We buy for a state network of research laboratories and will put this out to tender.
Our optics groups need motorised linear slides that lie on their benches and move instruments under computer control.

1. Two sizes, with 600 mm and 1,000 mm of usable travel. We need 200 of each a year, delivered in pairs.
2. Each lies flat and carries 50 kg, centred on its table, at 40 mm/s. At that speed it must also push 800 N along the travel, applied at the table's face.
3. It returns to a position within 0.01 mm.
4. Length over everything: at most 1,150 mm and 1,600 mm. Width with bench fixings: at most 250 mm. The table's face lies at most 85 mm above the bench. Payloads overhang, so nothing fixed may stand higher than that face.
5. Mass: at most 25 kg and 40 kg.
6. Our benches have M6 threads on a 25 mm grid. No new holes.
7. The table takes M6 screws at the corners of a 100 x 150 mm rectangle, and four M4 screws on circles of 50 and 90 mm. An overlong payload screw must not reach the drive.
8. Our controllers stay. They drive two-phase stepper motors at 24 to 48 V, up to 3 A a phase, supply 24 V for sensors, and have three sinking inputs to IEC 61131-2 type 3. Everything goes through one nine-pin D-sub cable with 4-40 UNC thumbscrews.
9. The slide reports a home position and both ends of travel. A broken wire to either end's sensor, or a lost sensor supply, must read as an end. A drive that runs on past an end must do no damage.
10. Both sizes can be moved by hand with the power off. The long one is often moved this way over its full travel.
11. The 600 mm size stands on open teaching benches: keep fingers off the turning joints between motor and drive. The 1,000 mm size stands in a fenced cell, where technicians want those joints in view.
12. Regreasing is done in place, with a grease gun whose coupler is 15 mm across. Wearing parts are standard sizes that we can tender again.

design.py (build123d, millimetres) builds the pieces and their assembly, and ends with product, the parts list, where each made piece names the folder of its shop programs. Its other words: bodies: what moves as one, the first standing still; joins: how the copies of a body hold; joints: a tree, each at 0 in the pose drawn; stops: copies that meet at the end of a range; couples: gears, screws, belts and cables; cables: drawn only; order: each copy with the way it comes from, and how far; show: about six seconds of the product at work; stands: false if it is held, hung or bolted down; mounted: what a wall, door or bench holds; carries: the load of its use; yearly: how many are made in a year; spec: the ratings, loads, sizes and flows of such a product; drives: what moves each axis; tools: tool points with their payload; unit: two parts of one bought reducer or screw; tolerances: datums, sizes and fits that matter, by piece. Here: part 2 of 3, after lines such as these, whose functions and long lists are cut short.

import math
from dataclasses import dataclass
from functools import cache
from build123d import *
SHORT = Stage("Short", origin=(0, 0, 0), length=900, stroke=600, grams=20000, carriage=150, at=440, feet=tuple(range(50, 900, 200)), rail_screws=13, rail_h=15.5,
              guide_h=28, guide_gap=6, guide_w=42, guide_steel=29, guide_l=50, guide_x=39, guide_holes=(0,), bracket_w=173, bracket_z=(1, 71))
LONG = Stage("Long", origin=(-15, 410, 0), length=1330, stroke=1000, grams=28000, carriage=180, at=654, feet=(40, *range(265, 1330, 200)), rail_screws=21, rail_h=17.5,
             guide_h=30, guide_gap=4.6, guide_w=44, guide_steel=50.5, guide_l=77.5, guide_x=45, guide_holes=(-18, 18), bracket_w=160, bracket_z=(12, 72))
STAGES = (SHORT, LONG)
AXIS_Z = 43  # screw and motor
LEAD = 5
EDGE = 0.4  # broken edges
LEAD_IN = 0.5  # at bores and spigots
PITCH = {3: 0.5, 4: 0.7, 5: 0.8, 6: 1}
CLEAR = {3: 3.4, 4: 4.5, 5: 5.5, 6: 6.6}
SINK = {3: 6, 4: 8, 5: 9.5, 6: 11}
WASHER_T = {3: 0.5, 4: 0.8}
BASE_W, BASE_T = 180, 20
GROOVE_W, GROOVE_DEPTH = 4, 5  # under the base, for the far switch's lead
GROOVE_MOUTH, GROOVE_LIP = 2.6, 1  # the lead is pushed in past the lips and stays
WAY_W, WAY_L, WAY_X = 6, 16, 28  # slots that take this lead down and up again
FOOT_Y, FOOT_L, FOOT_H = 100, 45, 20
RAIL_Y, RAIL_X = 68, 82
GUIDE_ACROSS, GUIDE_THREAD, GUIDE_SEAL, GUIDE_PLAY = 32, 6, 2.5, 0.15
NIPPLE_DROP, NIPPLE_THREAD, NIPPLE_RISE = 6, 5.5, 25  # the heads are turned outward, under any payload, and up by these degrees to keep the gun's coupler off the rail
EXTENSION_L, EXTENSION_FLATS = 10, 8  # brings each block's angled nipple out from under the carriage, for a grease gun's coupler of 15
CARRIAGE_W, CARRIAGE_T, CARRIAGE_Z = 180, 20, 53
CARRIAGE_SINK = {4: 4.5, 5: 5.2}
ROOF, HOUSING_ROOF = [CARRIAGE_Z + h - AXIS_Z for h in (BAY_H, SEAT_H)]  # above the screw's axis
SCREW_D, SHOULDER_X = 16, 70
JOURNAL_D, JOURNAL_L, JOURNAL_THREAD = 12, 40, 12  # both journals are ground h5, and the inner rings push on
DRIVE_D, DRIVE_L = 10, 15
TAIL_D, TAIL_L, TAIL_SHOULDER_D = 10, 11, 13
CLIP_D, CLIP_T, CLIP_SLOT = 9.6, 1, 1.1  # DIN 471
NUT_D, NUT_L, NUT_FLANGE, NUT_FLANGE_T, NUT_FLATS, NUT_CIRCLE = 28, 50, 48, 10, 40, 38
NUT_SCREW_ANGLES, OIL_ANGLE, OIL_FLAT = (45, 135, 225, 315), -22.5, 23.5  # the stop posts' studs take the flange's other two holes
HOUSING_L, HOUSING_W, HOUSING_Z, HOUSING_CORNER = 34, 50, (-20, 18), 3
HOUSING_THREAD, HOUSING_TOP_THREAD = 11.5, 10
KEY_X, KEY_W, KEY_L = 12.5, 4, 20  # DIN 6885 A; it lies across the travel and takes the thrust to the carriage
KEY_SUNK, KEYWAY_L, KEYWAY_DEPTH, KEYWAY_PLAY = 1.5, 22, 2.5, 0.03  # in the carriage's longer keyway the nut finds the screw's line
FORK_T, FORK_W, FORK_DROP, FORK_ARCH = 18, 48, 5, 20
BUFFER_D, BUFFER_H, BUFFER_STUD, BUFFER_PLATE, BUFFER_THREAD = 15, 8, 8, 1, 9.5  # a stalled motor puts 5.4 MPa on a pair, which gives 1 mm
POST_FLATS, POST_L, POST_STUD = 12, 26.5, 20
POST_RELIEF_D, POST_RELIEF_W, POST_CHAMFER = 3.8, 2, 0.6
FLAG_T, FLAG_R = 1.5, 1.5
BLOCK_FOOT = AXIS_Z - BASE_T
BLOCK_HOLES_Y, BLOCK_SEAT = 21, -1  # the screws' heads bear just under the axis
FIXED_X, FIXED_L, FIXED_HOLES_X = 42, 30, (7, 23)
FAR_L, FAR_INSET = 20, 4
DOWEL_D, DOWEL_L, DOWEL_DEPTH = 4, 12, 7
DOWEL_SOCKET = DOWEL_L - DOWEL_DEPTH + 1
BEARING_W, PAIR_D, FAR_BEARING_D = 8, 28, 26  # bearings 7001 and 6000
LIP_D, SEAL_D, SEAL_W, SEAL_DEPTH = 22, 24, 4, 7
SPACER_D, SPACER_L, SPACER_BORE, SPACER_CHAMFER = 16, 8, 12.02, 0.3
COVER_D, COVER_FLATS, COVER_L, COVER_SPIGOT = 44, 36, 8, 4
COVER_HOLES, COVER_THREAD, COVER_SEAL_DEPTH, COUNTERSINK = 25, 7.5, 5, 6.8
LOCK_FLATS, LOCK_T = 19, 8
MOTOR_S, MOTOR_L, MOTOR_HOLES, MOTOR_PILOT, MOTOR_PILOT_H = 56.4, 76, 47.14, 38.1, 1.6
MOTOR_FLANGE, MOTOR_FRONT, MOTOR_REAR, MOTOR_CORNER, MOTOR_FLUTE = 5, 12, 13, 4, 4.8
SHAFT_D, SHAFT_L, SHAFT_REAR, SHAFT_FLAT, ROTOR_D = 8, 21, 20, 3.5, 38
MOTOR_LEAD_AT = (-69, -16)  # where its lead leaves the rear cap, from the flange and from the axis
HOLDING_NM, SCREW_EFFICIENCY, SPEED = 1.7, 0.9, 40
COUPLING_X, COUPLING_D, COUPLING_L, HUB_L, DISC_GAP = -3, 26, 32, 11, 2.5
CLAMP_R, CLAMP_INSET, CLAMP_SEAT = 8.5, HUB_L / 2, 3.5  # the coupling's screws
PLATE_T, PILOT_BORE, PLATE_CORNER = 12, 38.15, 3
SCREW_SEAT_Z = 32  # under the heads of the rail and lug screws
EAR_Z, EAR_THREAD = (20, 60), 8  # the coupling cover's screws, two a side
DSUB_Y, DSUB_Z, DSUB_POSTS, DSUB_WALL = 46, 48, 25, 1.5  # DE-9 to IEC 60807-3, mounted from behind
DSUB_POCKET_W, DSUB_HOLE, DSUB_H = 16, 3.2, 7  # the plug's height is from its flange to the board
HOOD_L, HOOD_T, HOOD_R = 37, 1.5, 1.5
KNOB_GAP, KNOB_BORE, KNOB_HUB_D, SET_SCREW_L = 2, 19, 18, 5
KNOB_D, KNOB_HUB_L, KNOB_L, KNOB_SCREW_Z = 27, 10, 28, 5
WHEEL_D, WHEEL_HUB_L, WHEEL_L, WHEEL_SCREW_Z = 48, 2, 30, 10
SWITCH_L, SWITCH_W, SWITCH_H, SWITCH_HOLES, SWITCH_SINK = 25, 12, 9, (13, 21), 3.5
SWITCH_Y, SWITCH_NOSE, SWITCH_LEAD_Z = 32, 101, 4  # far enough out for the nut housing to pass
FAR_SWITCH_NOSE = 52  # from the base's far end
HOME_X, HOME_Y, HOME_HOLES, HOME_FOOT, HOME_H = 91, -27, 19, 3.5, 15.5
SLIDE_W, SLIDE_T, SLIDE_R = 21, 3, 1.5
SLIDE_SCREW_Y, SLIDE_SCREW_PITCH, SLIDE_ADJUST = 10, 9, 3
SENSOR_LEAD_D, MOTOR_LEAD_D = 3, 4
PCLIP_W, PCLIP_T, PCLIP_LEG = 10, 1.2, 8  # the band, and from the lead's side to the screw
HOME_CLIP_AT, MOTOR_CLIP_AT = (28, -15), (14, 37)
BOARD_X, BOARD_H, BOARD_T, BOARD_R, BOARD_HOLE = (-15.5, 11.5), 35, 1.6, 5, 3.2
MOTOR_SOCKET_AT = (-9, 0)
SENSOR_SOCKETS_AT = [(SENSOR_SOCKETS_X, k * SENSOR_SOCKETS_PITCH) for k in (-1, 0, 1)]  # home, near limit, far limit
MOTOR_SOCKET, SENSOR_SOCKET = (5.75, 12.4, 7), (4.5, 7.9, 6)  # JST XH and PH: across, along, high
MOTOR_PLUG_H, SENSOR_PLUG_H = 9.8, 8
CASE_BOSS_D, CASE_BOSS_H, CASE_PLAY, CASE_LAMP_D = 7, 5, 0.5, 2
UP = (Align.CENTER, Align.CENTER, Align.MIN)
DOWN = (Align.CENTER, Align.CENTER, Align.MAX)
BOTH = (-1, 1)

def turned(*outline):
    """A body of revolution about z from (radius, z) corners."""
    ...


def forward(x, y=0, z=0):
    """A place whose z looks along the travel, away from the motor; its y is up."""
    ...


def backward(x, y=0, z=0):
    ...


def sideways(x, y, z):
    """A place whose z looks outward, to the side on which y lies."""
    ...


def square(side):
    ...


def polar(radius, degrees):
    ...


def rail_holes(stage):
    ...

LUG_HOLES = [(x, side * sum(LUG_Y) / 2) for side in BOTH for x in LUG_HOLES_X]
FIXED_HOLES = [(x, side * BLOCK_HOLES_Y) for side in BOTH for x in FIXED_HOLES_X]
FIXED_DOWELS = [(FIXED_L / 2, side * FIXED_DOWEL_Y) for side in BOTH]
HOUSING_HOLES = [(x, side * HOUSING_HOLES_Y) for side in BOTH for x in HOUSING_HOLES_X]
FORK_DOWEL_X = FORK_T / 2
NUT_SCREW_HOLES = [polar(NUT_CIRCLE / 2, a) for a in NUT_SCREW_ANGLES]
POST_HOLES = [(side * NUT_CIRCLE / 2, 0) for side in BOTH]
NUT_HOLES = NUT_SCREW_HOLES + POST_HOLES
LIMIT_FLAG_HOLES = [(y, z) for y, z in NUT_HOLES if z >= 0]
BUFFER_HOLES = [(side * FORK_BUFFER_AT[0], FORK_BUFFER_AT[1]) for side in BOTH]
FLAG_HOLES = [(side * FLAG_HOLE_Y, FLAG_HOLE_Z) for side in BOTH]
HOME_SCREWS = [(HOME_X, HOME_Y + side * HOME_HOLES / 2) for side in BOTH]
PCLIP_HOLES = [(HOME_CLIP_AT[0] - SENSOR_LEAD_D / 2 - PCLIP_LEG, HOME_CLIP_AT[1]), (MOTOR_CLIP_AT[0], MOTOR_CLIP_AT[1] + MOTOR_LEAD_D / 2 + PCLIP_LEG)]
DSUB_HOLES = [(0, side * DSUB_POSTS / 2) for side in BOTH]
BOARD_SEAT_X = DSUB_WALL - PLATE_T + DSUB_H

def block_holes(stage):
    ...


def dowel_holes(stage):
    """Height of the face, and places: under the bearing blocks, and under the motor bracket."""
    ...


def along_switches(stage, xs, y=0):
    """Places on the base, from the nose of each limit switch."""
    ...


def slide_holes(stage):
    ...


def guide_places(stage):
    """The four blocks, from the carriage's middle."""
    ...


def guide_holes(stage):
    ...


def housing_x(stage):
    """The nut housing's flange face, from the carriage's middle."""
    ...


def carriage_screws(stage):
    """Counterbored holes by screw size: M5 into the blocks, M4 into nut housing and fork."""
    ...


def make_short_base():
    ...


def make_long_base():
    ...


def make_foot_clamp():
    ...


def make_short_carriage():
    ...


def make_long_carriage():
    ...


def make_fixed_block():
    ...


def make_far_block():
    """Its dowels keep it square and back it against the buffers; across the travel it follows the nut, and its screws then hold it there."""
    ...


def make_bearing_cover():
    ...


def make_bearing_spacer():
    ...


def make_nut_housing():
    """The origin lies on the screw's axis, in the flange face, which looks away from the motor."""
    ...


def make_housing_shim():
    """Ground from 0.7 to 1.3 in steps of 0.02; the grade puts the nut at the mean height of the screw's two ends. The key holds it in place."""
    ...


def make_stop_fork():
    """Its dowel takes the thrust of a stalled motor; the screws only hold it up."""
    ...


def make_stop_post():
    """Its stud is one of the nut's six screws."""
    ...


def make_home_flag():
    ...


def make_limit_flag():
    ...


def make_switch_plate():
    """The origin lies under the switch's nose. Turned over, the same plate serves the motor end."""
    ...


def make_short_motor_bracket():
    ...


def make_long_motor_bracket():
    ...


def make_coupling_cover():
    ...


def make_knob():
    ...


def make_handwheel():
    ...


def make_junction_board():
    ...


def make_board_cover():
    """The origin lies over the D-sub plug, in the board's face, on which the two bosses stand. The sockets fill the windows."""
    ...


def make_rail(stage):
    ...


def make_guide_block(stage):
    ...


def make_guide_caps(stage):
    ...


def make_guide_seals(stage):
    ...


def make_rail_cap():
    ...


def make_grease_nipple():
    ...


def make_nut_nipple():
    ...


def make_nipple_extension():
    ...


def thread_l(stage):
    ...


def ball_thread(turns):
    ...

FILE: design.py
def make_ball_screw(stage):
    """The shoulder for the fixed bearing lies on z = 0; a plain collar stands between it and the thread."""
    end, drive, c = thread_l(stage), -JOURNAL_L - DRIVE_L, LEAD_IN
    turns, collar = divmod(end - LEAD, LEAD)
    groove = end + BEARING_W
    with BuildPart() as part:
        with Locations((0, 0, collar)):
            add(ball_thread(turns))
        add([turned((0, drive), (DRIVE_D / 2 - c, drive), (DRIVE_D / 2, drive + c), (DRIVE_D / 2, -JOURNAL_L), (JOURNAL_D / 2, -JOURNAL_L), (JOURNAL_D / 2, 0), (SCREW_D / 2 - c, 0), (SCREW_D / 2, c),
                    (SCREW_D / 2, collar), (0, collar)),
             turned((0, end - LEAD), (TAIL_SHOULDER_D / 2, end - LEAD), (TAIL_SHOULDER_D / 2, end), (TAIL_D / 2, end), (TAIL_D / 2, groove), (CLIP_D / 2, groove), (CLIP_D / 2, groove + CLIP_SLOT),
                    (TAIL_D / 2, groove + CLIP_SLOT), (TAIL_D / 2, end + TAIL_L - c), (TAIL_D / 2 - c, end + TAIL_L), (0, end + TAIL_L))])
    return part.part


OIL_PORT = Plane((*polar(OIL_FLAT, OIL_ANGLE), -NUT_FLANGE_T / 2), x_dir=(0, 0, -1), z_dir=(*polar(1, OIL_ANGLE), 0))


def make_ball_nut():
    """The flange's seating face lies on z = 0. The body is g6."""
    r, bore, end = NUT_D / 2 - 0.01, SCREW_D / 2 + 0.2, NUT_L - NUT_FLANGE_T
    with BuildPart() as part:
        add(turned((11, -NUT_FLANGE_T), (NUT_FLANGE / 2, -NUT_FLANGE_T), (NUT_FLANGE / 2, 0), (r, 0), (r, end - 0.8), (r - 0.8, end), (11, end), (11, end - 1), (bore, end - 1), (bore, 1 - NUT_FLANGE_T), (11, 1 - NUT_FLANGE_T)))
        Box(NUT_FLANGE, NUT_FLATS, 2 * NUT_L, mode=Mode.INTERSECT)
        with Locations(*NUT_HOLES):
            Cylinder(CLEAR[5] / 2, NUT_FLANGE_T, align=DOWN, mode=Mode.SUBTRACT)
        with Locations(OIL_PORT):
            Box(NUT_FLANGE_T, 12, 2, align=UP, mode=Mode.SUBTRACT)
            Cylinder(6 / 2, NIPPLE_THREAD + 2, align=DOWN, mode=Mode.SUBTRACT)
            Cylinder(3 / 2, OIL_FLAT, align=DOWN, mode=Mode.SUBTRACT)
    return part.part


def make_inner_ring(bore):
    with BuildPart() as part:
        Cylinder((bore + 5.1) / 2, BEARING_W, align=UP)
        Hole(bore / 2)
    return part.part


def make_outer_ring(bore, outside):
    """With the balls and shields, which lie 0.3 under its faces."""
    inside, rim = (bore + 5.2) / 2, outside / 2 - 2.5
    return turned((inside, 0.3), (rim, 0.3), (rim, 0), (outside / 2, 0), (outside / 2, BEARING_W), (rim, BEARING_W), (rim, BEARING_W - 0.3), (inside, BEARING_W - 0.3))


def make_shaft_seal():
    """The air side lies on z = 0."""
    r, out = SPACER_D / 2, SEAL_D / 2
    return turned((out - 0.3, 0), (out, 0.4), (out, SEAL_W - 0.4), (out - 0.3, SEAL_W), (out - 1, SEAL_W), (out - 1, 1.1), (r + 1.4, 1.1), (r + 1.2, SEAL_W - 0.3), (r + 0.8, SEAL_W - 0.3), (r, 2.9), (r + 0.8, 0))


def make_lock_nut():
    corner = LOCK_FLATS / math.sqrt(3)
    with BuildPart() as part:
        add(turned((JOURNAL_D / 2, 0), (LOCK_FLATS / 2, 0), (corner + 0.1, 1), (corner + 0.1, LOCK_T - 1), (LOCK_FLATS / 2, LOCK_T), (JOURNAL_D / 2, LOCK_T)))
        with BuildSketch():
            RegularPolygon(LOCK_FLATS / 2, 6, major_radius=False)
        extrude(amount=LOCK_T, mode=Mode.INTERSECT)
        with Locations(Location((0, 0, LOCK_T / 2), (-90, 0, 0))):
            Cylinder(3 / 2, LOCK_FLATS, align=UP, mode=Mode.SUBTRACT)
    return part.part


def make_lock_screw():
    """M3 x 4 with a brass tip, whose end lies on z = 0."""
    with BuildPart() as part:
        add(turned((0, 1.5), (0.7, 1.5), (0.7, 0.7), (1.2, 0.7), (1.5, 1), (1.5, 3.7), (1.2, 4), (0, 4)))
        add(socket(1.5, 4, 1.2), mode=Mode.SUBTRACT)
    return part.part


def make_lock_screw_tip():
    return turned((0, 0), (0.6, 0), (0.7, 0.1), (0.7, 1.5), (0, 1.5))


def make_circlip():
    inner, band, lug, gap, lug_w = CLIP_D / 2, 1.8, 3.3, 2.4, 3
    across = (gap + lug_w) / 2
    with BuildPart() as part:
        with BuildSketch():
            with Locations((0, 0.2 * band)):
                Circle(inner + 0.8 * band)
            with Locations(*[(side * across, -0.6 * inner) for side in BOTH]):
                Rectangle(lug_w, inner + lug, align=(Align.CENTER, Align.MAX))
            Circle(inner + lug, mode=Mode.INTERSECT)
            Circle(inner, mode=Mode.SUBTRACT)
            Rectangle(gap, inner + 2 * lug, align=(Align.CENTER, Align.MAX), mode=Mode.SUBTRACT)
            with Locations(*[(side * across, -6) for side in BOTH]):
                Circle(0.75, mode=Mode.SUBTRACT)
        extrude(amount=CLIP_T)
    return part.part


def make_dowel():
    r = DOWEL_D / 2
    return turned((0, 0), (r - 0.2, 0), (r, 0.6), (r, DOWEL_L - 0.3), (r - 0.3, DOWEL_L), (0, DOWEL_L))


def make_key():
    with BuildPart() as part:
        with BuildSketch():
            SlotOverall(KEY_L, KEY_W)
        extrude(amount=KEY_W)
        chamfer(part.edges().group_by(Axis.Z)[0] + part.edges().group_by(Axis.Z)[-1], 0.2)
    return part.part


def make_buffer():
    return turned((0, BUFFER_PLATE), (BUFFER_D / 2, BUFFER_PLATE), (BUFFER_D / 2, BUFFER_H - 1), (BUFFER_D / 2 - 1, BUFFER_H), (0, BUFFER_H))


def make_buffer_stud():
    return turned((0, -BUFFER_STUD), (1.6, -BUFFER_STUD), (2, 0.4 - BUFFER_STUD), (2, 0), (BUFFER_D / 2, 0), (BUFFER_D / 2, BUFFER_PLATE), (0, BUFFER_PLATE))


def motor_slice(top, bottom):
    """A length of the motor's body, fluted at the corners for the screw heads."""
    with BuildPart() as part:
        with BuildSketch(Plane.XY.offset(bottom)) as section:
            Rectangle(MOTOR_S, MOTOR_S)
            chamfer(section.vertices(), MOTOR_CORNER)
            with PolarLocations(MOTOR_HOLES / math.sqrt(2), 4, 45):
                Circle(MOTOR_FLUTE, mode=Mode.SUBTRACT)
                Rectangle(MOTOR_S / 4, 2 * MOTOR_FLUTE, align=(Align.MIN, Align.CENTER), mode=Mode.SUBTRACT)
        extrude(amount=top - bottom)
    return part.part


def make_motor_caps():
    """The flange's face lies on z = 0 and the body below it."""
    with BuildPart() as part:
        Box(MOTOR_S, MOTOR_S, MOTOR_FLANGE, align=DOWN)
        fillet(part.edges().filter_by(Axis.Z), MOTOR_CORNER)
        with Locations(*square(MOTOR_HOLES)):
            Hole(5.1 / 2)
        Cylinder(MOTOR_PILOT / 2, MOTOR_PILOT_H, align=UP)
        add(motor_slice(-MOTOR_FLANGE, -MOTOR_FRONT))
        add(motor_slice(MOTOR_REAR - MOTOR_L, -MOTOR_L))
        Hole(SHAFT_D / 2 + 0.05)
    return part.part


def make_motor_stator():
    with BuildPart() as part:
        add(motor_slice(-MOTOR_FRONT, MOTOR_REAR - MOTOR_L))
        Hole(ROTOR_D / 2 + 0.2)
    return part.part


def make_motor_rotor():
    r, c, rear = SHAFT_D / 2 - 0.005, LEAD_IN, -MOTOR_L - SHAFT_REAR
    front_cap, rear_cap = -MOTOR_FRONT - 0.05, MOTOR_REAR - MOTOR_L + 0.05
    with BuildPart() as part:
        add(turned((0, rear), (r - c, rear), (r, rear + c), (r, rear_cap), (6, rear_cap), (6, rear_cap + 2), (ROTOR_D / 2, rear_cap + 2), (ROTOR_D / 2, front_cap - 2), (6, front_cap - 2), (6, front_cap), (r, front_cap),
                   (r, SHAFT_L - c), (r - c, SHAFT_L), (0, SHAFT_L)))
        with Locations((0, SHAFT_FLAT, SHAFT_L - 7.5), (0, SHAFT_FLAT, rear + 7.5)):
            Box(SHAFT_D, SHAFT_D, 17, align=(Align.CENTER, Align.MIN, Align.CENTER), mode=Mode.SUBTRACT)
    return part.part


CLAMP_SCREWS = [Location((CLAMP_R, CLAMP_SEAT, z), (-90, 0, 0)) for z in (CLAMP_INSET, COUPLING_L - CLAMP_INSET)]


def make_coupling():
    """Two slit hubs, and a ring that floats between two packs of steel discs; the motor's hub stands on z = 0."""
    r, bore_r = COUPLING_D / 2, DRIVE_D / 2 + 1
    with BuildPart() as part:
        for start, bore in ((0, SHAFT_D), (COUPLING_L - HUB_L, DRIVE_D)):
            with BuildSketch(Plane.XY.offset(start)):
                Circle(r)
                Circle(bore / 2, mode=Mode.SUBTRACT)
                Rectangle(r, 1, align=(Align.MIN, Align.CENTER), mode=Mode.SUBTRACT)
            extrude(amount=HUB_L)
        chamfer(part.edges().filter_by(GeomType.CIRCLE).group_by(Axis.Z)[0] + part.edges().filter_by(GeomType.CIRCLE).group_by(Axis.Z)[-1], EDGE)
        with BuildSketch(Plane.XY.offset(HUB_L + DISC_GAP)):
            Circle(r)
            Circle(bore_r, mode=Mode.SUBTRACT)
        extrude(amount=COUPLING_L - 2 * (HUB_L + DISC_GAP))
        for pack in (HUB_L + DISC_GAP / 2, COUPLING_L - HUB_L - DISC_GAP / 2):
            with BuildSketch(Plane.XY.offset(pack)):
                Circle(r - 0.5)
                Circle(bore_r, mode=Mode.SUBTRACT)
            extrude(amount=0.4, both=True)
            for way, start in ((-1, 45), (1, 135)):
                with BuildSketch(Plane.XY.offset(pack)):
                    with PolarLocations(9.3, 2, start):
                        Circle(2.5)
                extrude(amount=way * DISC_GAP / 2)
        with Locations(*CLAMP_SCREWS):
            Cylinder(5.8 / 2, r, align=UP, mode=Mode.SUBTRACT)
            Cylinder(3.2 / 2, CLAMP_SEAT, align=DOWN, mode=Mode.SUBTRACT)
            Cylinder(3 / 2, COUPLING_D, align=DOWN, mode=Mode.SUBTRACT)
    return part.part


def make_limit_switch():
    """The nose lies on x = 0; the ring marks the sensing face."""
    with BuildPart() as part:
        Box(SWITCH_L, SWITCH_W, SWITCH_H, align=(Align.MIN, Align.CENTER, Align.MIN))
        fillet(part.edges().filter_by(Axis.Z), 1)
        with Locations(*[(x, 0, SWITCH_H) for x in SWITCH_HOLES]):
            CounterBoreHole(3.2 / 2, SINK[3] / 2, SWITCH_SINK)
        with BuildSketch(Plane.XY.offset(SWITCH_H)):
            with Locations((SWITCH_W / 2, 0)):
                Circle(3.5)
                Circle(3, mode=Mode.SUBTRACT)
        extrude(amount=-0.2, mode=Mode.SUBTRACT)
    return part.part


def make_home_sensor():
    """The beam crosses the slot above the origin."""
    with BuildPart() as part:
        with BuildSketch():
            RectangleRounded(7, HOME_HOLES + 7, 2)
            with GridLocations(1, HOME_HOLES, 1, 2):
                Circle(3.2 / 2, mode=Mode.SUBTRACT)
        extrude(amount=HOME_FOOT)
        Box(7, 13, HOME_H, align=UP)
        Box(10, 13, 5, align=(Align.MAX, Align.CENTER, Align.MIN))
        with Locations((0, 0, HOME_H)):
            Box(7, 5, 9, align=DOWN, mode=Mode.SUBTRACT)
    return part.part


PCLIP_GRIP = 2 * PCLIP_T + 0.2


def make_cable_clip(d):
    """The lead runs along y above the origin."""
    r, b, reach = (d + PCLIP_T) / 2, 1 + PCLIP_T / 2, d / 2 + PCLIP_LEG
    loop_z, leg_z, end = r + PCLIP_T / 2, PCLIP_GRIP - PCLIP_T / 2, reach + 5
    fall = math.asin((loop_z - leg_z - b) / (r + b))
    bend_x, turn = (r + b) * math.cos(fall), math.degrees(fall)
    with BuildPart() as part:
        with BuildLine(Plane.XZ) as path:
            Line((end, PCLIP_T / 2), (0, PCLIP_T / 2))
            CenterArc((0, loop_z), r, -90, -270 - turn)
            CenterArc((bend_x, leg_z + b), b, 180 - turn, 90 + turn)
            Line((bend_x, leg_z), (end, leg_z))
        with BuildSketch(Plane(origin=(end, 0, PCLIP_T / 2), x_dir=(0, 1, 0), z_dir=(-1, 0, 0))):
            Rectangle(PCLIP_W, PCLIP_T)
        sweep(path=path.line)
        with Locations((reach, 0)):
            Cylinder(4.4 / 2, 10, mode=Mode.SUBTRACT)
        fillet(part.edges().filter_by(Axis.Z).group_by(Axis.X)[-1], 4)
    return part.part


JACK_H, JACK_D, JACK_PITCH, JACK_SOCKET, JACK_STUD = 4.8, 2.84, 0.635, 4, 5


def make_dsub_plug():
    """The flange's face lies on z = 0, the shell points down, and the body stands up to the board on two spacers that are tapped through."""
    with BuildPart() as part:
        with BuildSketch() as shell:
            Trapezoid(19, 9.2, 80, rotation=90)
            fillet(shell.vertices(), 2.6)
            offset(amount=-0.5, mode=Mode.SUBTRACT)
        extrude(amount=-6)
        with BuildSketch():
            with Locations(*[(1.42, k * 2.77) for k in range(-2, 3)], *[(-1.42, (k + 0.5) * 2.77) for k in range(-2, 2)]):
                Circle(0.5)
        extrude(amount=-5)
        with BuildSketch():
            RectangleRounded(12.5, 30.8, 1)
        extrude(amount=1)
        with BuildSketch():
            RectangleRounded(10, 18, 2)
            with Locations(*DSUB_HOLES):
                Circle(2.75)
        extrude(amount=DSUB_H)
        with Locations(*DSUB_HOLES):
            Cylinder(3 / 2, DSUB_H, align=UP, mode=Mode.SUBTRACT)
    return part.part


def make_jack_post():
    """Its socket is 4-40 UNC, for the thumbscrews of a standard D-sub cable."""
    with BuildPart() as part:
        with BuildSketch():
            RegularPolygon(4.75 / 2, 6, major_radius=False)
        extrude(amount=JACK_H)
        add(turned((0, -JACK_STUD), (1.2, -JACK_STUD), (1.5, 0.3 - JACK_STUD), (1.5, 0), (0, 0)))
        with Locations((0, 0, JACK_H)):
            Hole(JACK_D / 2, JACK_SOCKET)
    return part.part


def make_socket(across, along, height):
    """A shrouded header; the notch in one wall keys its plug."""
    with BuildPart() as part:
        Box(across, along, height, align=UP)
        with Locations((0, 0, 2)):
            Box(across - 1.4, along - 1.4, height, align=UP, mode=Mode.SUBTRACT)
            Box(across, 2, height, align=(Align.MIN, Align.CENTER, Align.MIN), mode=Mode.SUBTRACT)
    return part.part


def make_plug(across, along, height):
    with BuildPart() as part:
        with Locations((0, 0, 2)):
            Box(across - 1.5, along - 1.5, height - 2, align=UP)
            Box(across / 2, 1.9, height - 2, align=(Align.MIN, Align.CENTER, Align.MIN))
    return part.part


def socket(key, top, depth):
    with BuildPart() as part:
        with BuildSketch(Plane.XY.offset(top)):
            RegularPolygon(key / 2, 6, major_radius=False)
        extrude(amount=-depth)
    return part.part


def shank(m, length):
    return [(0, -length), (0.38 * m, -length), (m / 2, 0.12 * m - length)]


@cache
def make_cap_screw(m, length):
    """ISO 4762."""
    head, key = {3: (5.5, 2.5), 4: (7, 3), 5: (8.5, 4)}[m]
    with BuildPart() as part:
        add(turned(*shank(m, length), (m / 2, 0), (head / 2, 0), (head / 2, 0.9 * m), (0.45 * head, m), (0, m)))
        add(socket(key, m, 0.55 * m), mode=Mode.SUBTRACT)
    return part.part


@cache
def make_button_screw(m, length):
    """ISO 7380."""
    r, high, key = 0.95 * m, 0.55 * m, {3: 2, 4: 2.5}[m]
    with BuildPart() as part:
        with BuildSketch(Plane.XZ):
            with BuildLine():
                Polyline((0.4 * r, high), (0, high), *shank(m, length), (m / 2, 0), (r, 0), (r, 0.15 * high))
                RadiusArc((r, 0.15 * high), (0.4 * r, high), -1.3 * r)
            make_face()
        revolve(axis=Axis.Z)
        add(socket(key, high, 0.6 * high), mode=Mode.SUBTRACT)
    return part.part


def make_cover_screw():
    """ISO 10642 M3 x 10."""
    with BuildPart() as part:
        add(turned(*shank(3, 10), (1.5, -1.86), (3.36, 0), (0, 0)))
        add(socket(2, 0, 1.3), mode=Mode.SUBTRACT)
    return part.part


def make_set_screw():
    """ISO 4026 M4."""
    with BuildPart() as part:
        add(turned(*shank(4, SET_SCREW_L), (2, 0), (0, 0)))
        add(socket(2, 0, 1.95), mode=Mode.SUBTRACT)
    return part.part


def make_washer(m):
    """ISO 7089."""
    bore, outside = {3: (3.2, 7), 4: (4.3, 9)}[m]
    with BuildPart() as part:
        Cylinder(outside / 2, WASHER_T[m], align=UP)
        Hole(bore / 2)
    return part.part


# ---------------------------------------------------------------- where the copies stand


@cache
def layout(stage):
    """For each body of one stage: the places of its pieces' copies, in the stage's frame."""
    own, short = stage.name, stage is SHORT
    fixed, far = Pos(FIXED_X, 0, AXIS_Z), Pos(stage.far_x, 0, AXIS_Z)
    pair = [forward(FIXED_X + COVER_SPIGOT + k * BEARING_W, 0, AXIS_Z) for k in range(2)]
    far_bearing = far * forward(FAR_INSET)
    cover = fixed * forward(COVER_SPIGOT - COVER_L)
    lock = cover * Pos(0, 0, -LOCK_T)
    lock_screw = lock * Location((0, JOURNAL_D / 2, LOCK_T / 2), (-90, 0, 0))
    motor, coupling = forward(-PLATE_T, 0, AXIS_Z), forward(COUPLING_X, 0, AXIS_Z)
    wheel = backward(-PLATE_T - MOTOR_L - KNOB_GAP, 0, AXIS_Z)
    board = forward(BOARD_SEAT_X, DSUB_Y, DSUB_Z)
    motor_socket, sensor_sockets = [board * Pos(*MOTOR_SOCKET_AT, BOARD_T)], [board * Pos(*at, BOARD_T) for at in SENSOR_SOCKETS_AT]
    table = Pos(stage.at, 0, CARRIAGE_Z)
    guides = [Pos(stage.at + x, y, stage.seat) for x, y in guide_places(stage)]
    ports = [Plane((stage.at + x + math.copysign(stage.guide_l / 2, x), y, CARRIAGE_Z - NIPPLE_DROP), x_dir=(0, *polar(1, NIPPLE_RISE if y > 0 else 180 - NIPPLE_RISE)), z_dir=(x, 0, 0)).location for x, y in guide_places(stage)]
    housing, fork = Location((stage.at + housing_x(stage), 0, AXIS_Z), (0, 0, 180)), Pos(stage.at - stage.carriage / 2, 0, AXIS_Z)
    flange = Pos(stage.at + housing_x(stage) + NUT_FLANGE_T, 0, AXIS_Z)
    posts = [flange * forward(FLAG_T, *hole) for hole in POST_HOLES]
    buffers = [fork * backward(0, *hole) for hole in BUFFER_HOLES] + [post * Pos(0, 0, POST_L) for post in posts]
    near_nose, far_nose = [(*at, BASE_T + SLIDE_T) for at in along_switches(stage, [0])]
    board_washers = [board * Pos(x, y, BOARD_T + (0 if short else CASE_BOSS_H)) for x, y in DSUB_HOLES]
    sunk = {m: [table * Pos(x, y, CARRIAGE_T - CARRIAGE_SINK[m]) for x, y in holes] for m, holes in carriage_screws(stage).items()}
    frame = {
        f"{own} base": [Pos()],
        "Foot clamp": [Location((x, side * FOOT_Y, 0), (0, 0, 90 + 90 * side)) for side in BOTH for x in stage.feet],
        "Dowel": [Pos(x, y, top - DOWEL_DEPTH) for top, holes in dowel_holes(stage) for x, y in holes],
        f"{own} rail": [Pos(RAIL_X + stage.rail_l / 2, side * RAIL_Y, stage.seat) for side in BOTH],
        "Rail screw": [Pos(x, y, SCREW_SEAT_Z) for x, y in rail_holes(stage)],
        "Rail cap": [Pos(x, y, stage.seat + stage.rail_h) for x, y in rail_holes(stage)],
        "Fixed block": [fixed],
        "Far block": [far],
        "Block screw": [Pos(x, y, AXIS_Z + BLOCK_SEAT) for x, y in block_holes(stage)],
        "Thrust bearing outer ring": pair,
        "Far bearing outer ring": [far_bearing],
        "Bearing cover": [cover],
        "Bearing cover screw": [cover * Location((x, y, (COUNTERSINK - 6.72) / 2), (180, 0, 0)) for x, y in square(COVER_HOLES)],
        "Shaft seal": [fixed * backward(FIXED_L - SEAL_DEPTH + SEAL_W), cover * Pos(0, 0, COVER_SEAL_DEPTH - SEAL_W)],
        f"{own} motor bracket": [Pos()],
        "Bracket screw": [Pos(x, y, SCREW_SEAT_Z) for x, y in LUG_HOLES],
        "Motor caps": [motor],
        "Motor stator": [motor],
        "Motor screw": [motor * Location((x, y, -MOTOR_FLANGE), (180, 0, 0)) for x, y in square(MOTOR_HOLES)],
        "Coupling cover": [Pos()] if short else [],
        "Coupling cover screw": [sideways(-PLATE_T / 2, side * (stage.bracket_w / 2 + HOOD_T), z) for side in BOTH for z in EAR_Z] if short else [],
        "Switch plate": [Location(near_nose, (0, 180, 0)), Pos(far_nose) * Pos(0, 0, -SLIDE_T)],
        "Switch plate washer": [Pos(x, y, BASE_T + SLIDE_T) for x, y in slide_holes(stage)],
        "Switch plate screw": [Pos(x, y, BASE_T + SLIDE_T + WASHER_T[3]) for x, y in slide_holes(stage)],
        "Limit switch": [Location(near_nose, (0, 0, 180)), Pos(far_nose)],
        "Limit switch screw": [Pos(x, y, BASE_T + SLIDE_T + SWITCH_H - SWITCH_SINK) for x, y in along_switches(stage, SWITCH_HOLES)],
        "Home sensor": [Pos(HOME_X, HOME_Y, BASE_T)],
        "Home sensor screw": [Pos(x, y, BASE_T + HOME_FOOT) for x, y in HOME_SCREWS],
        "Home lead clip": [Location((*HOME_CLIP_AT, BASE_T), (0, 0, 180))],
        "Motor lead clip": [Location((*MOTOR_CLIP_AT, BASE_T), (0, 0, 90))],
        "Cable clip washer": [Pos(x, y, BASE_T + PCLIP_GRIP) for x, y in PCLIP_HOLES],
        "Cable clip screw": [Pos(x, y, BASE_T + PCLIP_GRIP + WASHER_T[4]) for x, y in PCLIP_HOLES],
        "Junction board": [board],
        "D-sub plug": [board * Pos(0, 0, -DSUB_H)],
        "Jack post": [backward(-PLATE_T, DSUB_Y + y, DSUB_Z + z) for y, z in DSUB_HOLES],
        "Board cover": [] if short else [board * Pos(0, 0, BOARD_T)],
        "Board washer": board_washers,
        "Board screw" if short else "Board cover screw": [washer * Pos(0, 0, WASHER_T[3]) for washer in board_washers],
        "Motor socket": motor_socket,
        "Motor plug": motor_socket,
        "Sensor socket": sensor_sockets,
        "Sensor plug": sensor_sockets,
    }
    spindle = {
        f"{own} ball screw": [forward(SHOULDER_X, 0, AXIS_Z)],
        "Thrust bearing inner ring": pair,
        "Far bearing inner ring": [far_bearing],
        "Circlip": [far_bearing * Pos(0, 0, BEARING_W)],
        "Bearing spacer": [forward(SHOULDER_X - SPACER_L, 0, AXIS_Z), cover],
        "Lock nut": [lock],
        "Lock nut set screw": [lock_screw],
        "Lock nut set screw tip": [lock_screw],
        "Coupling": [coupling],
        "Coupling screw": [coupling * place for place in CLAMP_SCREWS],
        "Motor rotor": [motor],
        "Knob" if short else "Handwheel": [wheel],
        "Knob set screw": [wheel * Location((0, SHAFT_FLAT + SET_SCREW_L, KNOB_SCREW_Z if short else WHEEL_SCREW_Z), (-90, 0, 0))],
    }
    slider = {
        f"{own} carriage": [table],
        f"{own} guide block": guides,
        f"{own} guide block caps": guides,
        f"{own} guide block seals": guides,
        "Nipple extension": ports,
        "Grease nipple": [port * Pos(0, 0, EXTENSION_L) for port in ports],
        "Nut nipple": [housing * forward(0) * OIL_PORT.location],
        "Guide block screw": sunk[5],
        f"{own} ball nut": [housing * forward(0)],
        "Nut housing": [housing],
        "Nut screw": [flange * forward(FLAG_T if hole in LIMIT_FLAG_HOLES else 0, *hole) for hole in NUT_SCREW_HOLES],
        "Housing key": [housing * Location((KEY_X, 0, HOUSING_Z[1] - KEY_SUNK), (0, 0, 90))],
        "Housing shim": [housing * Pos(0, 0, HOUSING_Z[1])],
        "Housing screw": sunk[4][:len(HOUSING_HOLES)],
        "Limit flag": [flange],
        "Stop post": posts,
        "Stop fork": [fork],
        "Fork dowel": [fork * Pos(FORK_DOWEL_X, 0, ROOF - DOWEL_DEPTH)],
        "Fork screw": sunk[4][len(HOUSING_HOLES):],
        "Home flag": [fork * Pos(FORK_T, 0, 0)],
        "Home flag screw": [fork * forward(FORK_T + FLAG_T, *hole) for hole in FLAG_HOLES],
        "Buffer": buffers,
        "Buffer stud": buffers,
    }
    return {"frame": frame, "spindle": spindle, "slider": slider}


def places(stage, piece):
    return [place for body in layout(stage).values() for place in body.get(piece, [])]


def placed(piece, shape):
    return [Pos(stage.origin) * place * shape for stage in STAGES for place in places(stage, piece)]


def copies(stage, *pieces):
    """The names of one stage's copies of these pieces; the short stage's come first in the count."""
    before = lambda piece: len(places(SHORT, piece)) if stage is LONG else 0
    return [f"{piece}-{before(piece) + k + 1}" for piece in pieces for k in range(len(places(stage, piece)))]


if __name__ == "__main__":
    assembly = Compound(children=[
        *placed("Short base", make_short_base()),  # Short base
        *placed("Long base", make_long_base()),  # Long base
        *placed("Foot clamp", make_foot_clamp()),  # Foot clamp
        *placed("Dowel", make_dowel()),  # Dowel
        *placed("Short rail", make_rail(SHORT)),  # Short rail
        *placed("Long rail", make_rail(LONG)),  # Long rail
        *placed("Rail screw", make_cap_screw(5, 20)),  # Rail screw
        *placed("Rail cap", make_rail_cap()),  # Rail cap
        *placed("Short guide block", make_guide_block(SHORT)),  # Short guide block
        *placed("Short guide block caps", make_guide_caps(SHORT)),  # Short guide block caps
        *placed("Short guide block seals", make_guide_seals(SHORT)),  # Short guide block seals
        *placed("Long guide block", make_guide_block(LONG)),  # Long guide block
        *placed("Long guide block caps", make_guide_caps(LONG)),  # Long guide block caps
        *placed("Long guide block seals", make_guide_seals(LONG)),  # Long guide block seals
        *placed("Nipple extension", make_nipple_extension()),  # Nipple extension
        *placed("Grease nipple", make_grease_nipple()),  # Grease nipple
        *placed("Short carriage", make_short_carriage()),  # Short carriage
        *placed("Long carriage", make_long_carriage()),  # Long carriage
        *placed("Guide block screw", make_cap_screw(5, 20)),  # Guide block screw
        *placed("Short ball screw", make_ball_screw(SHORT)),  # Short ball screw
        *placed("Long ball screw", make_ball_screw(LONG)),  # Long ball screw
        *placed("Short ball nut", make_ball_nut()),  # Short ball nut
        *placed("Long ball nut", make_ball_nut()),  # Long ball nut
        *placed("Nut nipple", make_nut_nipple()),  # Nut nipple
        *placed("Nut housing", make_nut_housing()),  # Nut housing
        *placed("Nut screw", make_cap_screw(5, 20)),  # Nut screw
        *placed("Housing key", make_key()),  # Housing key
        *placed("Housing shim", make_housing_shim()),  # Housing shim
        *placed("Housing screw", make_cap_screw(4, 16)),  # Housing screw
        *placed("Limit flag", make_limit_flag()),  # Limit flag
        *placed("Stop post", make_stop_post()),  # Stop post
        *placed("Stop fork", make_stop_fork()),  # Stop fork
        *placed("Fork dowel", make_dowel()),  # Fork dowel
        *placed("Fork screw", make_cap_screw(4, 12)),  # Fork screw
        *placed("Home flag", make_home_flag()),  # Home flag
        *placed("Home flag screw", make_button_screw(3, 5)),  # Home flag screw
        *placed("Buffer", make_buffer()),  # Buffer
        *placed("Buffer stud", make_buffer_stud()),  # Buffer stud
        *placed("Fixed block", make_fixed_block()),  # Fixed block
        *placed("Far block", make_far_block()),  # Far block
        *placed("Block screw", make_cap_screw(5, 30)),  # Block screw
        *placed("Thrust bearing outer ring", make_outer_ring(JOURNAL_D, PAIR_D)),  # Thrust bearing outer ring
        *placed("Thrust bearing inner ring", make_inner_ring(JOURNAL_D)),  # Thrust bearing inner ring
        *placed("Far bearing outer ring", make_outer_ring(TAIL_D, FAR_BEARING_D)),  # Far bearing outer ring
        *placed("Far bearing inner ring", make_inner_ring(TAIL_D)),  # Far bearing inner ring
        *placed("Circlip", make_circlip()),  # Circlip
        *placed("Bearing cover", make_bearing_cover()),  # Bearing cover
        *placed("Bearing cover screw", make_cover_screw()),  # Bearing cover screw
        *placed("Shaft seal", make_shaft_seal()),  # Shaft seal
        *placed("Bearing spacer", make_bearing_spacer()),  # Bearing spacer
        *placed("Lock nut", make_lock_nut()),  # Lock nut
        *placed("Lock nut set screw", make_lock_screw()),  # Lock nut set screw
        *placed("Lock nut set screw tip", make_lock_screw_tip()),  # Lock nut set screw tip
        *placed("Coupling", make_coupling()),  # Coupling
        *placed("Coupling screw", make_cap_screw(3, 10)),  # Coupling screw
        *placed("Short motor bracket", make_short_motor_bracket()),  # Short motor bracket
        *placed("Long motor bracket", make_long_motor_bracket()),  # Long motor bracket
        *placed("Bracket screw", make_cap_screw(5, 20)),  # Bracket screw
        *placed("Motor caps", make_motor_caps()),  # Motor caps
        *placed("Motor stator", make_motor_stator()),  # Motor stator
        *placed("Motor rotor", make_motor_rotor()),  # Motor rotor
        *placed("Motor screw", make_cap_screw(4, 12)),  # Motor screw
        *placed("Knob", make_knob()),  # Knob
        *placed("Handwheel", make_handwheel()),  # Handwheel
        *placed("Knob set screw", make_set_screw()),  # Knob set screw
        *placed("Coupling cover", make_coupling_cover()),  # Coupling cover
        *placed("Coupling cover screw", make_button_screw(4, 8)),  # Coupling cover screw
        *placed("Switch plate", make_switch_plate()),  # Switch plate
        *placed("Switch plate washer", make_washer(3)),  # Switch plate washer
        *placed("Switch plate screw", make_cap_screw(3, 10)),  # Switch plate screw
        *placed("Limit switch", make_limit_switch()),  # Limit switch
        *placed("Limit switch screw", make_cap_screw(3, 8)),  # Limit switch screw
        *placed("Home sensor", make_home_sensor()),  # Home sensor
        *placed("Home sensor screw", make_cap_screw(3, 10)),  # Home sensor screw
        *placed("Home lead clip", make_cable_clip(SENSOR_LEAD_D)),  # Home lead clip
        *placed("Motor lead clip", make_cable_clip(MOTOR_LEAD_D)),  # Motor lead clip
        *placed("Cable clip washer", make_washer(4)),  # Cable clip washer
        *placed("Cable clip screw", make_button_screw(4, 10)),  # Cable clip screw
        *placed("Junction board", make_junction_board()),  # Junction board
        *placed("D-sub plug", make_dsub_plug()),  # D-sub plug

        *placed("Jack post", make_jack_post()),  # Jack post
        *placed("Board cover", make_board_cover()),  # Board cover
        *placed("Board washer", make_washer(3)),  # Board washer
        *placed("Board screw", make_button_screw(3, 5)),  # Board screw
        *placed("Board cover screw", make_cap_screw(3, 10)),  # Board cover screw
        *placed("Motor socket", make_socket(*MOTOR_SOCKET)),  # Motor socket
        *placed("Motor plug", make_plug(*MOTOR_SOCKET[:2], MOTOR_PLUG_H)),  # Motor plug
        *placed("Sensor socket", make_socket(*SENSOR_SOCKET)),  # Sensor socket
        *placed("Sensor plug", make_plug(*SENSOR_SOCKET[:2], SENSOR_PLUG_H)),  # Sensor plug
    ])


# ---------------------------------------------------------------- the product

BLACK = "#2b2b2e aluminium"


def made(folder, material, finish, **more):
    return {"folder": folder, "material": material, "finish": finish, **more}


def bought(name, material, finish, grams, **more):
    return {"bought": name, "material": material, "finish": finish, "grams": grams, **more}


def standard(name):
    return {"bought": name, "finish": "blackened steel"}


def thread(male, d, start, end, pitch=None):
    return {"male": male, "d": d, "pitch": pitch or PITCH[d], "from": list(start), "to": list(end)}


def stage_pieces(stage):
    own, short = stage.name, stage is SHORT
    rail = f"profile rail and carriage 20, {'low, short' if short else 'standard'}, light preload, {stage.rail_l} long, {7.2 if short else 17.8} kN"
    screw = f"ball screw and preloaded nut 16 x 5, thread {thread_l(stage)} long, ends machined to drawing, 13.5 kN"
    port_x, port_z = stage.guide_l / 2, stage.guide_h - NIPPLE_DROP
    return {
        f"{own} base": made(f"{own.lower()}_base", "aluminium 6063-T6", "aluminium"),
        f"{own} carriage": made(f"{own.lower()}_carriage", "aluminium 6061-T6", BLACK),
        f"{own} motor bracket": made(f"{own.lower()}_motor_bracket", "aluminium 6061-T6", BLACK),
        f"{own} rail": bought(rail, "bearing steel", "ground steel", round((2.08 if short else 2.21) * stage.rail_l)),
        f"{own} guide block": bought(rail, "bearing steel", "ground steel", 135 if short else 280,
                                     threads=[thread(False, 5, (x, y, stage.guide_h), (x, y, stage.guide_h - GUIDE_THREAD)) for x, y in guide_holes(stage)]),
        f"{own} guide block caps": bought(rail, "acetal (POM)", "black plastic" if short else "#2f9a5c plastic", 12 if short else 16,
                                          threads=[thread(False, 6, (end * (port_x - GUIDE_SEAL), 0, port_z), (end * (port_x - NIPPLE_THREAD - 2), 0, port_z)) for end in BOTH]),
        f"{own} guide block seals": bought(rail, "steel and NBR", "black plastic" if short else "#c8452c plastic", 4),
        f"{own} ball screw": bought(screw, "bearing steel", "bright steel", round(1.42 * thread_l(stage)) + 50,
                                    threads=[thread(True, JOURNAL_D, (0, 0, -JOURNAL_L), (0, 0, JOURNAL_THREAD - JOURNAL_L), 1)]),
        f"{own} ball nut": bought(screw, "bearing steel", "grey steel", 220, threads=[thread(False, 6, OIL_PORT.origin, OIL_PORT.offset(-NIPPLE_THREAD - 2).origin)]),
    }


MOTOR = f"NEMA 23 stepper motor 56 x 76, dual D shaft 8, 1.8 degrees, 2.8 A, {HOLDING_NM} N m"
THRUST_BEARING = "angular contact ball bearing 7001, 12 x 28 x 8, matched for preload"
BUFFER = f"polyurethane buffer {BUFFER_D} x {BUFFER_H}, 90 Shore A, with stud M4 x {BUFFER_STUD}"
LOCK_SCREW = "set screw with brass tip M3 x 4, socket 1.5"
# Header and plug are sold apart: the plug is crimped to its lead and catches in the header; listed as one unit
MOTOR_CONNECTOR, SENSOR_CONNECTOR = "JST XH header and plug, 4 way, 3 A", "JST PH header and plug, 3 way, 2 A"

PIECES = {
    **stage_pieces(SHORT),
    **stage_pieces(LONG),
    "Foot clamp": made("foot_clamp", "aluminium 6063-T6", BLACK),
    "Fixed block": made("fixed_block", "steel C45", "blackened steel"),
    "Far block": made("far_block", "steel C45", "blackened steel"),
    "Bearing cover": made("bearing_cover", "free-cutting steel 11SMnPb30", "blackened steel"),
    "Bearing spacer": made("bearing_spacer", "steel C45", "ground steel"),
    "Nut housing": made("nut_housing", "steel C45", "blackened steel", threads=[thread(False, 5, (0, y, z), (HOUSING_THREAD, y, z)) for y, z in POST_HOLES]),
    "Housing shim": made("housing_shim", "structural steel S355", "blackened steel"),
    "Stop fork": made("stop_fork", "steel C45", "blackened steel"),
    "Stop post": made("stop_post", "free-cutting steel 11SMnPb30", "blackened steel", threads=[thread(True, 5, (0, 0, -POST_RELIEF_W), (0, 0, -POST_STUD))]),
    "Home flag": made("home_flag", "structural steel S355", "blackened steel"),
    "Limit flag": made("limit_flag", "structural steel S355", "blackened steel"),
    "Switch plate": made("switch_plate", "structural steel S355", "blackened steel"),
    "Board cover": made("board_cover", "PA12", "black plastic"),
    "Coupling cover": made("coupling_cover", "aluminium 5052-H32", BLACK),
    "Knob": made("knob", "aluminium 6061-T6", BLACK),
    "Handwheel": made("handwheel", "aluminium 6061-T6", BLACK),
    "Junction board": made("junction_board", "FR4", "black plastic"),
    "Rail cap": bought("rail hole cap C5, 9.5 x 2.4", "PA6", "#2f9a5c plastic", 0.15),
    "Grease nipple": bought("grease nipple M6, DIN 71412 B, 45 degrees", "brass", "brass", 6.5, threads=[thread(True, 6, (0, 0, -NIPPLE_THREAD), (0, 0, 0))]),
    "Nipple extension": bought(f"grease nipple extension M6 x {EXTENSION_L}, {EXTENSION_FLATS} across flats", "brass", "brass", 3.9,
                               threads=[thread(True, 6, (0, 0, -NIPPLE_THREAD), (0, 0, 0)), thread(False, 6, (0, 0, EXTENSION_L), (0, 0, EXTENSION_L - NIPPLE_THREAD - 2))]),
    "Housing key": bought("parallel key DIN6885 A 4 x 4 x 20, steel C45", "steel C45", "bright steel", 2.4),
    "Nut nipple": bought("grease nipple M6, DIN 71412 C, 90 degrees", "zinc steel", "zinc steel", 8.3, threads=[thread(True, 6, (0, 0, -NIPPLE_THREAD), (0, 0, 0))]),
    **{name: bought("hardened dowel pin 4 m6 x 12, steel, ISO 8734", "hardened steel, 60 HRC", "ground steel", 1.2) for name in ("Dowel", "Fork dowel")},
    "Thrust bearing outer ring": bought(THRUST_BEARING, "bearing steel", "ground steel", 15),
    "Thrust bearing inner ring": bought(THRUST_BEARING, "bearing steel", "ground steel", 6),
    "Far bearing outer ring": {"bought": "BEARING 6000"},
    "Far bearing inner ring": {"bought": "BEARING 6000"},
    "Circlip": bought("shaft circlip DIN 471 10 x 1, groove 9.6 x 1.1", "spring steel", "blackened spring steel", 0.4),
    "Shaft seal": bought("rotary shaft seal 16 x 24 x 4, NBR", "rubber", "black rubber", 2),
    "Lock nut": bought("bearing lock nut M12x1, 19 across flats, 8 high", "steel", "blackened steel", 12,
                       threads=[thread(False, JOURNAL_D, (0, 0, 0), (0, 0, LOCK_T), 1), thread(False, 3, (0, JOURNAL_D / 2, LOCK_T / 2), (0, LOCK_FLATS / 2, LOCK_T / 2))]),
    "Lock nut set screw": bought(LOCK_SCREW, "steel, 45H", "black steel", 0.12, threads=[thread(True, 3, (0, 0, 0.7), (0, 0, 4))]),
    "Lock nut set screw tip": bought(LOCK_SCREW, "brass", "brass", 0.02),
    "Buffer": bought(BUFFER, "TPU", "black rubber", 1.5),
    "Buffer stud": bought(BUFFER, "zinc steel", "zinc steel", 2.2, threads=[thread(True, 4, (0, 0, 0), (0, 0, -BUFFER_STUD))]),
    "Coupling": bought("clamping double disc coupling 26 x 32, bores 8 and 10, 2 N m, offset 0.15", "aluminium", "aluminium", 34,
                       threads=[thread(False, 3, (CLAMP_R, -0.5, place.position.Z), (CLAMP_R, -9, place.position.Z)) for place in CLAMP_SCREWS]),
    "Motor caps": bought(MOTOR, "die-cast aluminium", "aluminium", 150),
    "Motor stator": bought(MOTOR, "laminated steel", "black paint", 560),
    "Motor rotor": bought(MOTOR, "steel", "ground steel", 340),
    "Limit switch": bought("inductive limit switch 25 x 12 x 9, senses 4 mm from its top, PNP normally closed, wire-break protected, 10 to 30 V 10 mA", "PBT-GF30", "#3a3a3d plastic", 6),
    "Home sensor": bought("slotted optical home sensor, 5 mm slot, PNP, 5 to 24 V 15 mA", "PBT-GF30", "black plastic", 3),
    "Home lead clip": bought("nylon P-clip 3 mm, 10 wide, M4, black", "pa6", "black plastic", 0.5, flexible=True),
    "Motor lead clip": bought("nylon P-clip 4 mm, 10 wide, M4, black", "pa6", "black plastic", 0.55, flexible=True),
    "D-sub plug": bought(f"D-sub plug connector DE-9, straight for boards, {DSUB_H} high on M3 spacers, 5 A a pin", "tinned steel and PBT", "nickel", 6,
                         threads=[thread(False, 3, (x, y, 0), (x, y, DSUB_H)) for x, y in DSUB_HOLES]),
    "Jack post": bought(f"D-sub jack post, socket 4-40 UNC, stud M3 x {JACK_STUD}, 4.75 across flats", "brass", "brass", 0.8,
                        threads=[thread(True, 3, (0, 0, 0), (0, 0, -JACK_STUD)), thread(False, JACK_D, (0, 0, JACK_H), (0, 0, JACK_H - JACK_SOCKET), JACK_PITCH)]),
    "Motor socket": bought(MOTOR_CONNECTOR, "PA6", "white plastic", 0.4),
    "Motor plug": bought(MOTOR_CONNECTOR, "PA6", "white plastic", 0.3),
    "Sensor socket": bought(SENSOR_CONNECTOR, "PA6", "white plastic", 0.2),
    "Sensor plug": bought(SENSOR_CONNECTOR, "PA6", "white plastic", 0.1),
    **{name: standard("ISO4762 M5x20") for name in ("Rail screw", "Guide block screw", "Nut screw", "Bracket screw")},
    **{name: standard("ISO4762 M4x12") for name in ("Fork screw", "Motor screw")},
    **{name: standard("ISO4762 M3x10") for name in ("Coupling screw", "Home sensor screw", "Switch plate screw", "Board cover screw")},
    **{name: standard("ISO7380 M3x5") for name in ("Home flag screw", "Board screw")},
    "Housing screw": standard("ISO4762 M4x16"),
    "Block screw": standard("ISO4762 M5x30"),
    "Coupling cover screw": standard("ISO7380 M4x8"),
    "Cable clip screw": standard("ISO7380 M4x10"),
    "Limit switch screw": standard("ISO4762 M3x8"),
    "Bearing cover screw": standard("ISO10642 M3x10"),
    "Knob set screw": standard("ISO4026 M4x5"),
    **{name: {"bought": "ISO7089 M3"} for name in ("Board washer", "Switch plate washer")},
    "Cable clip washer": {"bought": "ISO7089 M4"},
}


def spot(stage, x, y, z):
    return [a + b for a, b in zip(stage.origin, (x, y, z))]


def word(stage, what):
    return f"{stage.name.lower()} {what}"


# Cap screws are class 12.9; the four into the nut housing are tightened to 3 N m and only hold it up, for its key takes the thrust.
# Posts, buffers, nipples and the screws of housing, bearing cover, motor, coupling, knob, flag and board go in with medium thread lock, which is no listed join
def joins(stage):
    of = lambda piece: copies(stage, piece)
    own = stage.name
    (base_copy,), (screw,), (board,), (coupling,) = of(f"{own} base"), of(f"{own} ball screw"), of("Junction board"), of("Coupling")
    return [
        *[[dowel, base_copy, "press"] for dowel in of("Dowel")],
        *[[cap, of(f"{own} rail")[k // stage.rail_screws], "press"] for k, cap in enumerate(of("Rail cap"))],
        *[[seal, seat, "press"] for seal, seat in zip(of("Shaft seal"), copies(stage, "Fixed block", "Bearing cover"))],
        [*of("Circlip"), screw, "snap"],
        [coupling, screw, "clamp"],
        [coupling, *of("Motor rotor"), "clamp"],
        *[[part, board, "solder"] for part in copies(stage, "D-sub plug", "Motor socket", "Sensor socket")],
    ]


# Each rail is clamped to its shoulder while its screws are tightened. The ball screw is then set parallel to the master rail:
#   In height, by blocks that are paired, and by the shim. Its grade comes from the screw's height at both blocks, for the free screw sags between them.
#   Sideways, with the fixed block tight and the far block loose: the housing's screws are tightened with the carriage at the motor end. It is then wound to the far end,
#   where the nut draws the far block onto its own line, and that block's screws are tightened last. The screw must turn evenly over the whole stroke.
# The switch plates are set on the first run.
def order(stage):
    of = lambda *pieces: copies(stage, *pieces)
    put = lambda names, way=(0, 0, 1), travel=60: {"put": names, "from": list(way), "travel": travel}
    own, ahead, behind = stage.name, (1, 0, 0), (-1, 0, 0)
    needed = lambda steps: [step for step in steps if step.get("put") != []]
    group = lambda what, *steps: {"group": word(stage, what), "steps": needed(steps)}
    guides = list(zip(of(f"{own} guide block"), of(f"{own} guide block caps"), of(f"{own} guide block seals")))
    nipples, seals, spacers, buffers, studs, feet = of("Grease nipple"), of("Shaft seal"), of("Bearing spacer"), of("Buffer"), of("Buffer stud"), of("Foot clamp")
    washers, clip_screws, extensions = of("Cable clip washer"), of("Cable clip screw"), of("Nipple extension")
    pair = list(zip(of("Thrust bearing outer ring"), of("Thrust bearing inner ring")))
    run = stage.length - stage.at + stage.carriage
    steps = [
        {"put": of(f"{own} base")} if stage is SHORT else put(of(f"{own} base")),
        put(of("Dowel")),
        put(of(f"{own} rail")),
        put(of("Rail screw")),
        put(of("Rail cap"), travel=20),
        *[group(f"guide {k + 1}", {"put": list(guides[k])}, put([extensions[k]], way, 20), put([nipples[k]], way, 20)) for k, way in enumerate((behind, ahead) * 2)],
        *[put(["@" + word(stage, f"guide {k}")], behind, stage.at) for k in (1, 3)],
        *[put(["@" + word(stage, f"guide {k}")], ahead, run) for k in (2, 4)],
        put(of("Switch plate", "Home sensor", "Home lead clip")),
        put(of("Limit switch")),
        put(of("Switch plate washer") + washers[:1]),
        put(of("Switch plate screw", "Limit switch screw", "Home sensor screw") + clip_screws[:1]),
        group("bearing cover", {"put": of("Bearing cover")}, put(seals[1:], behind, 20)),
        group("fixed bearing", {"put": of("Fixed block")}, put(seals[:1], ahead, 20), put([*pair[1]], behind, 40), put([*pair[0]], behind, 40),
              put(["@" + word(stage, "bearing cover")], behind, 20), put(of("Bearing cover screw"), behind, 20)),
        group("screw assembly", {"put": of(f"{own} ball screw", f"{own} ball nut")}, put(of("Nut nipple"), (0, *polar(1, 180 - OIL_ANGLE)), 20), put(of("Nut housing"), behind, stage.at + stage.carriage),
              put(of("Limit flag")), put(of("Nut screw"), ahead, 30), put(of("Stop post"), ahead, 30), put(buffers[2:] + studs[2:], ahead, 20),
              put(spacers[:1], behind, 70), put(["@" + word(stage, "fixed bearing")], behind, 70), put(spacers[1:], behind, 50), put(of("Lock nut"), behind, 40),
              put(of("Lock nut set screw", "Lock nut set screw tip"), travel=20), put(of("Far bearing outer ring", "Far bearing inner ring"), ahead, 20), put(of("Circlip"), ahead, 20),
              put(of("Far block"), ahead, 30)),
        put(["@" + word(stage, "screw assembly")]),
        put(of("Block screw")[:len(FIXED_HOLES)]),
        put(of("Housing key"), travel=20),
        put(of("Housing shim")),
        group("fork", {"put": of("Stop fork")}, put(of("Fork dowel"), travel=20), put(of("Home flag"), ahead, 30), put(of("Home flag screw"), ahead, 20), put(buffers[:2] + studs[:2], behind, 20)),
        group("table", {"put": of(f"{own} carriage")}, put(["@" + word(stage, "fork")], (0, 0, -1), 30), put(of("Fork screw"))),
        put(["@" + word(stage, "table")]),
        put(of("Guide block screw")),
        put(of("Housing screw")),
        put(of("Block screw")[len(FIXED_HOLES):]),
        group("board", {"put": of("Junction board")}, put(of("D-sub plug"), behind, 20), put(of("Motor socket", "Sensor socket"), ahead, 20)),
        group("bracket", {"put": of(f"{own} motor bracket")}, put(["@" + word(stage, "board")], ahead, 50), put(of("Jack post"), behind, 20),
              put(of("Board cover"), ahead, 40), put(of("Board washer"), ahead, 20), put(of("Board screw", "Board cover screw"), ahead, 20)),
        put(["@" + word(stage, "bracket")], travel=80),
        put(of("Bracket screw")),
        group("motor", {"put": of("Motor caps", "Motor stator", "Motor rotor")}, put(of("Coupling"), ahead, 20), put(of("Coupling screw")[:1], travel=20)),
        put(["@" + word(stage, "motor")], behind),
        put(of("Motor screw"), behind, 90),
        put(of("Coupling screw")[1:], travel=30),
        put(of("Knob", "Handwheel"), behind, 30),
        put(of("Knob set screw"), travel=30),
        put(of("Motor lead clip"), ahead, 30),
        put(washers[1:]),
        put(clip_screws[1:]),
        put(of("Motor plug", "Sensor plug"), ahead, 12),
        put(of("Coupling cover")),
        put(of("Coupling cover screw")[:len(EAR_Z)], (0, -1, 0), 20),
        put(of("Coupling cover screw")[len(EAR_Z):], (0, 1, 0), 20),
        put(feet[:len(stage.feet)], (0, -1, 0), 20),
        put(feet[len(stage.feet):], (0, 1, 0), 20),
    ]
    return needed(steps)


# Electrics of each stage. Controller, driver and stop button stand in their own box and reach it by the D-sub plug.
#   Motor rail:  the driver's 24 to 48 V, 2.8 A a phase. Pins 6 to 9 -> board -> motor socket -> four-core lead -> motor.
#   Sensor rail: the controller's 24 V, 50 mA, on pins 1 and 5 -> fuse and diode on the board -> three sensor sockets.
#   Home sensor -> input on pin 2, near limit switch -> pin 3, far limit switch -> pin 4, each by a three-core lead.
#   Each input is a sinking 24 V input to IEC 61131-2 type 3: about 3 k (10 k at most) to the controller's own 0 V, and off below 5 V. That is the only
#   pull-down: on the stage nothing joins a signal to 0 V, and with its 0 V core open a limit switch leaks 0.1 mA at most, which is 1 V at the input.
#   A limit switch puts 24 V on its pin while the way is clear: a tab, a broken signal, 24 V or 0 V core, a blown fuse or a lost supply all read as the limit,
#   and block travel toward that end. The stop button cuts the driver's supply. No brake, no encoder.
def cables(stage):
    def lead(d, *way):
        return {"d": d, "finish": "black rubber", "through": [["frame", spot(stage, *at), list(heading)] for at, heading in way]}

    ahead, back, up, down, across = (1, 0, 0), (-1, 0, 0), (0, 0, 1), (0, 0, -1), (0, 1, 0)
    top = BOARD_SEAT_X + BOARD_T
    home, near, far = [(top + SENSOR_PLUG_H, DSUB_Y + y, DSUB_Z + z) for y, z in SENSOR_SOCKETS_AT]
    motor = (top + MOTOR_PLUG_H, DSUB_Y + MOTOR_SOCKET_AT[0], DSUB_Z + MOTOR_SOCKET_AT[1])
    exit_x, exit_z = MOTOR_LEAD_AT[0] - PLATE_T, AXIS_Z + MOTOR_LEAD_AT[1]
    loop_x, motor_y, (home_x, home_y) = MOTOR_CLIP_AT[0] + PCLIP_W / 2, MOTOR_CLIP_AT[1], HOME_CLIP_AT
    motor_z, home_z = [BASE_T + PCLIP_T + d / 2 for d in (MOTOR_LEAD_D, SENSOR_LEAD_D)]
    tail_x, tail_z, groove_z = stage.length - FAR_SWITCH_NOSE + SWITCH_L, BASE_T + SLIDE_T + SWITCH_LEAD_Z, GROOVE_LIP + GROOVE_W / 2
    return [
        lead(MOTOR_LEAD_D, ((exit_x, MOTOR_S / 2, exit_z), across), ((exit_x + 14, MOTOR_S / 2 + 14, exit_z), ahead), ((-PLATE_T - 6, motor_y, motor_z), ahead), ((loop_x, motor_y, motor_z), ahead),
             ((loop_x + (motor[2] - motor_z) / 2, motor_y, (motor[2] + motor_z) / 2), up), ((loop_x, *motor[1:]), back), (motor, back)),
        lead(SENSOR_LEAD_D, ((HOME_X - 10, HOME_Y - 4.5, home_z), back), ((home_x + 10, HOME_Y - 4.5, home_z), back), ((home_x, home_y - 6, home_z), across), ((home_x, 0, home_z), across),
             ((30, 35, home_z), across), ((22, 50, 30), (-0.7, 0.4, 0.6)), (home, back)),
        lead(SENSOR_LEAD_D, ((SWITCH_NOSE - SWITCH_L, SWITCH_Y, tail_z), back), ((58, 41, 24), (-0.7, 0.7, -0.1)), ((36, 52, 24), (-1, 0.1, 0.2)), ((23, 54, 37), (-0.5, 0, 0.9)), (near, back)),
        lead(SENSOR_LEAD_D, ((tail_x, SWITCH_Y, tail_z), ahead), ((tail_x + (tail_z - groove_z) / 2, SWITCH_Y, (tail_z + groove_z) / 2), down), ((tail_x + SLIDE_ADJUST, SWITCH_Y, groove_z), back), ((WAY_X + 8, SWITCH_Y, groove_z), back),
             ((WAY_X - 3, SWITCH_Y, groove_z + 11), up), ((23, 37, 35), (0, 0.6, 0.8)), ((22, 50, 50), (-0.4, 0.5, 0.7)), (far, back)),
    ]


def limits(datums, *features):
    return {"general": "ISO 2768-mK", "datums": [list(at) for at in datums], "features": list(features)}


def bore(at, d, position):
    return {"at": list(at), "d": d, "size": "H7", "position": position, "ra": 0.8}


def face_at(at, place=0.02):
    return {"at": list(at), "place": place}


def screw_hole(at, d, position):
    return {"at": list(at), "d": d, "position": position}


# The fixed block's bearing seat counts from its underside and round dowel hole; the far block's from its underside, slots and side.
FIXED_DATUMS = [(FIXED_L / 2, 0, -BLOCK_FOOT), (*FIXED_DOWELS[0], DOWEL_SOCKET / 2 - BLOCK_FOOT), (0, 0, 2 - BLOCK_FOOT)]
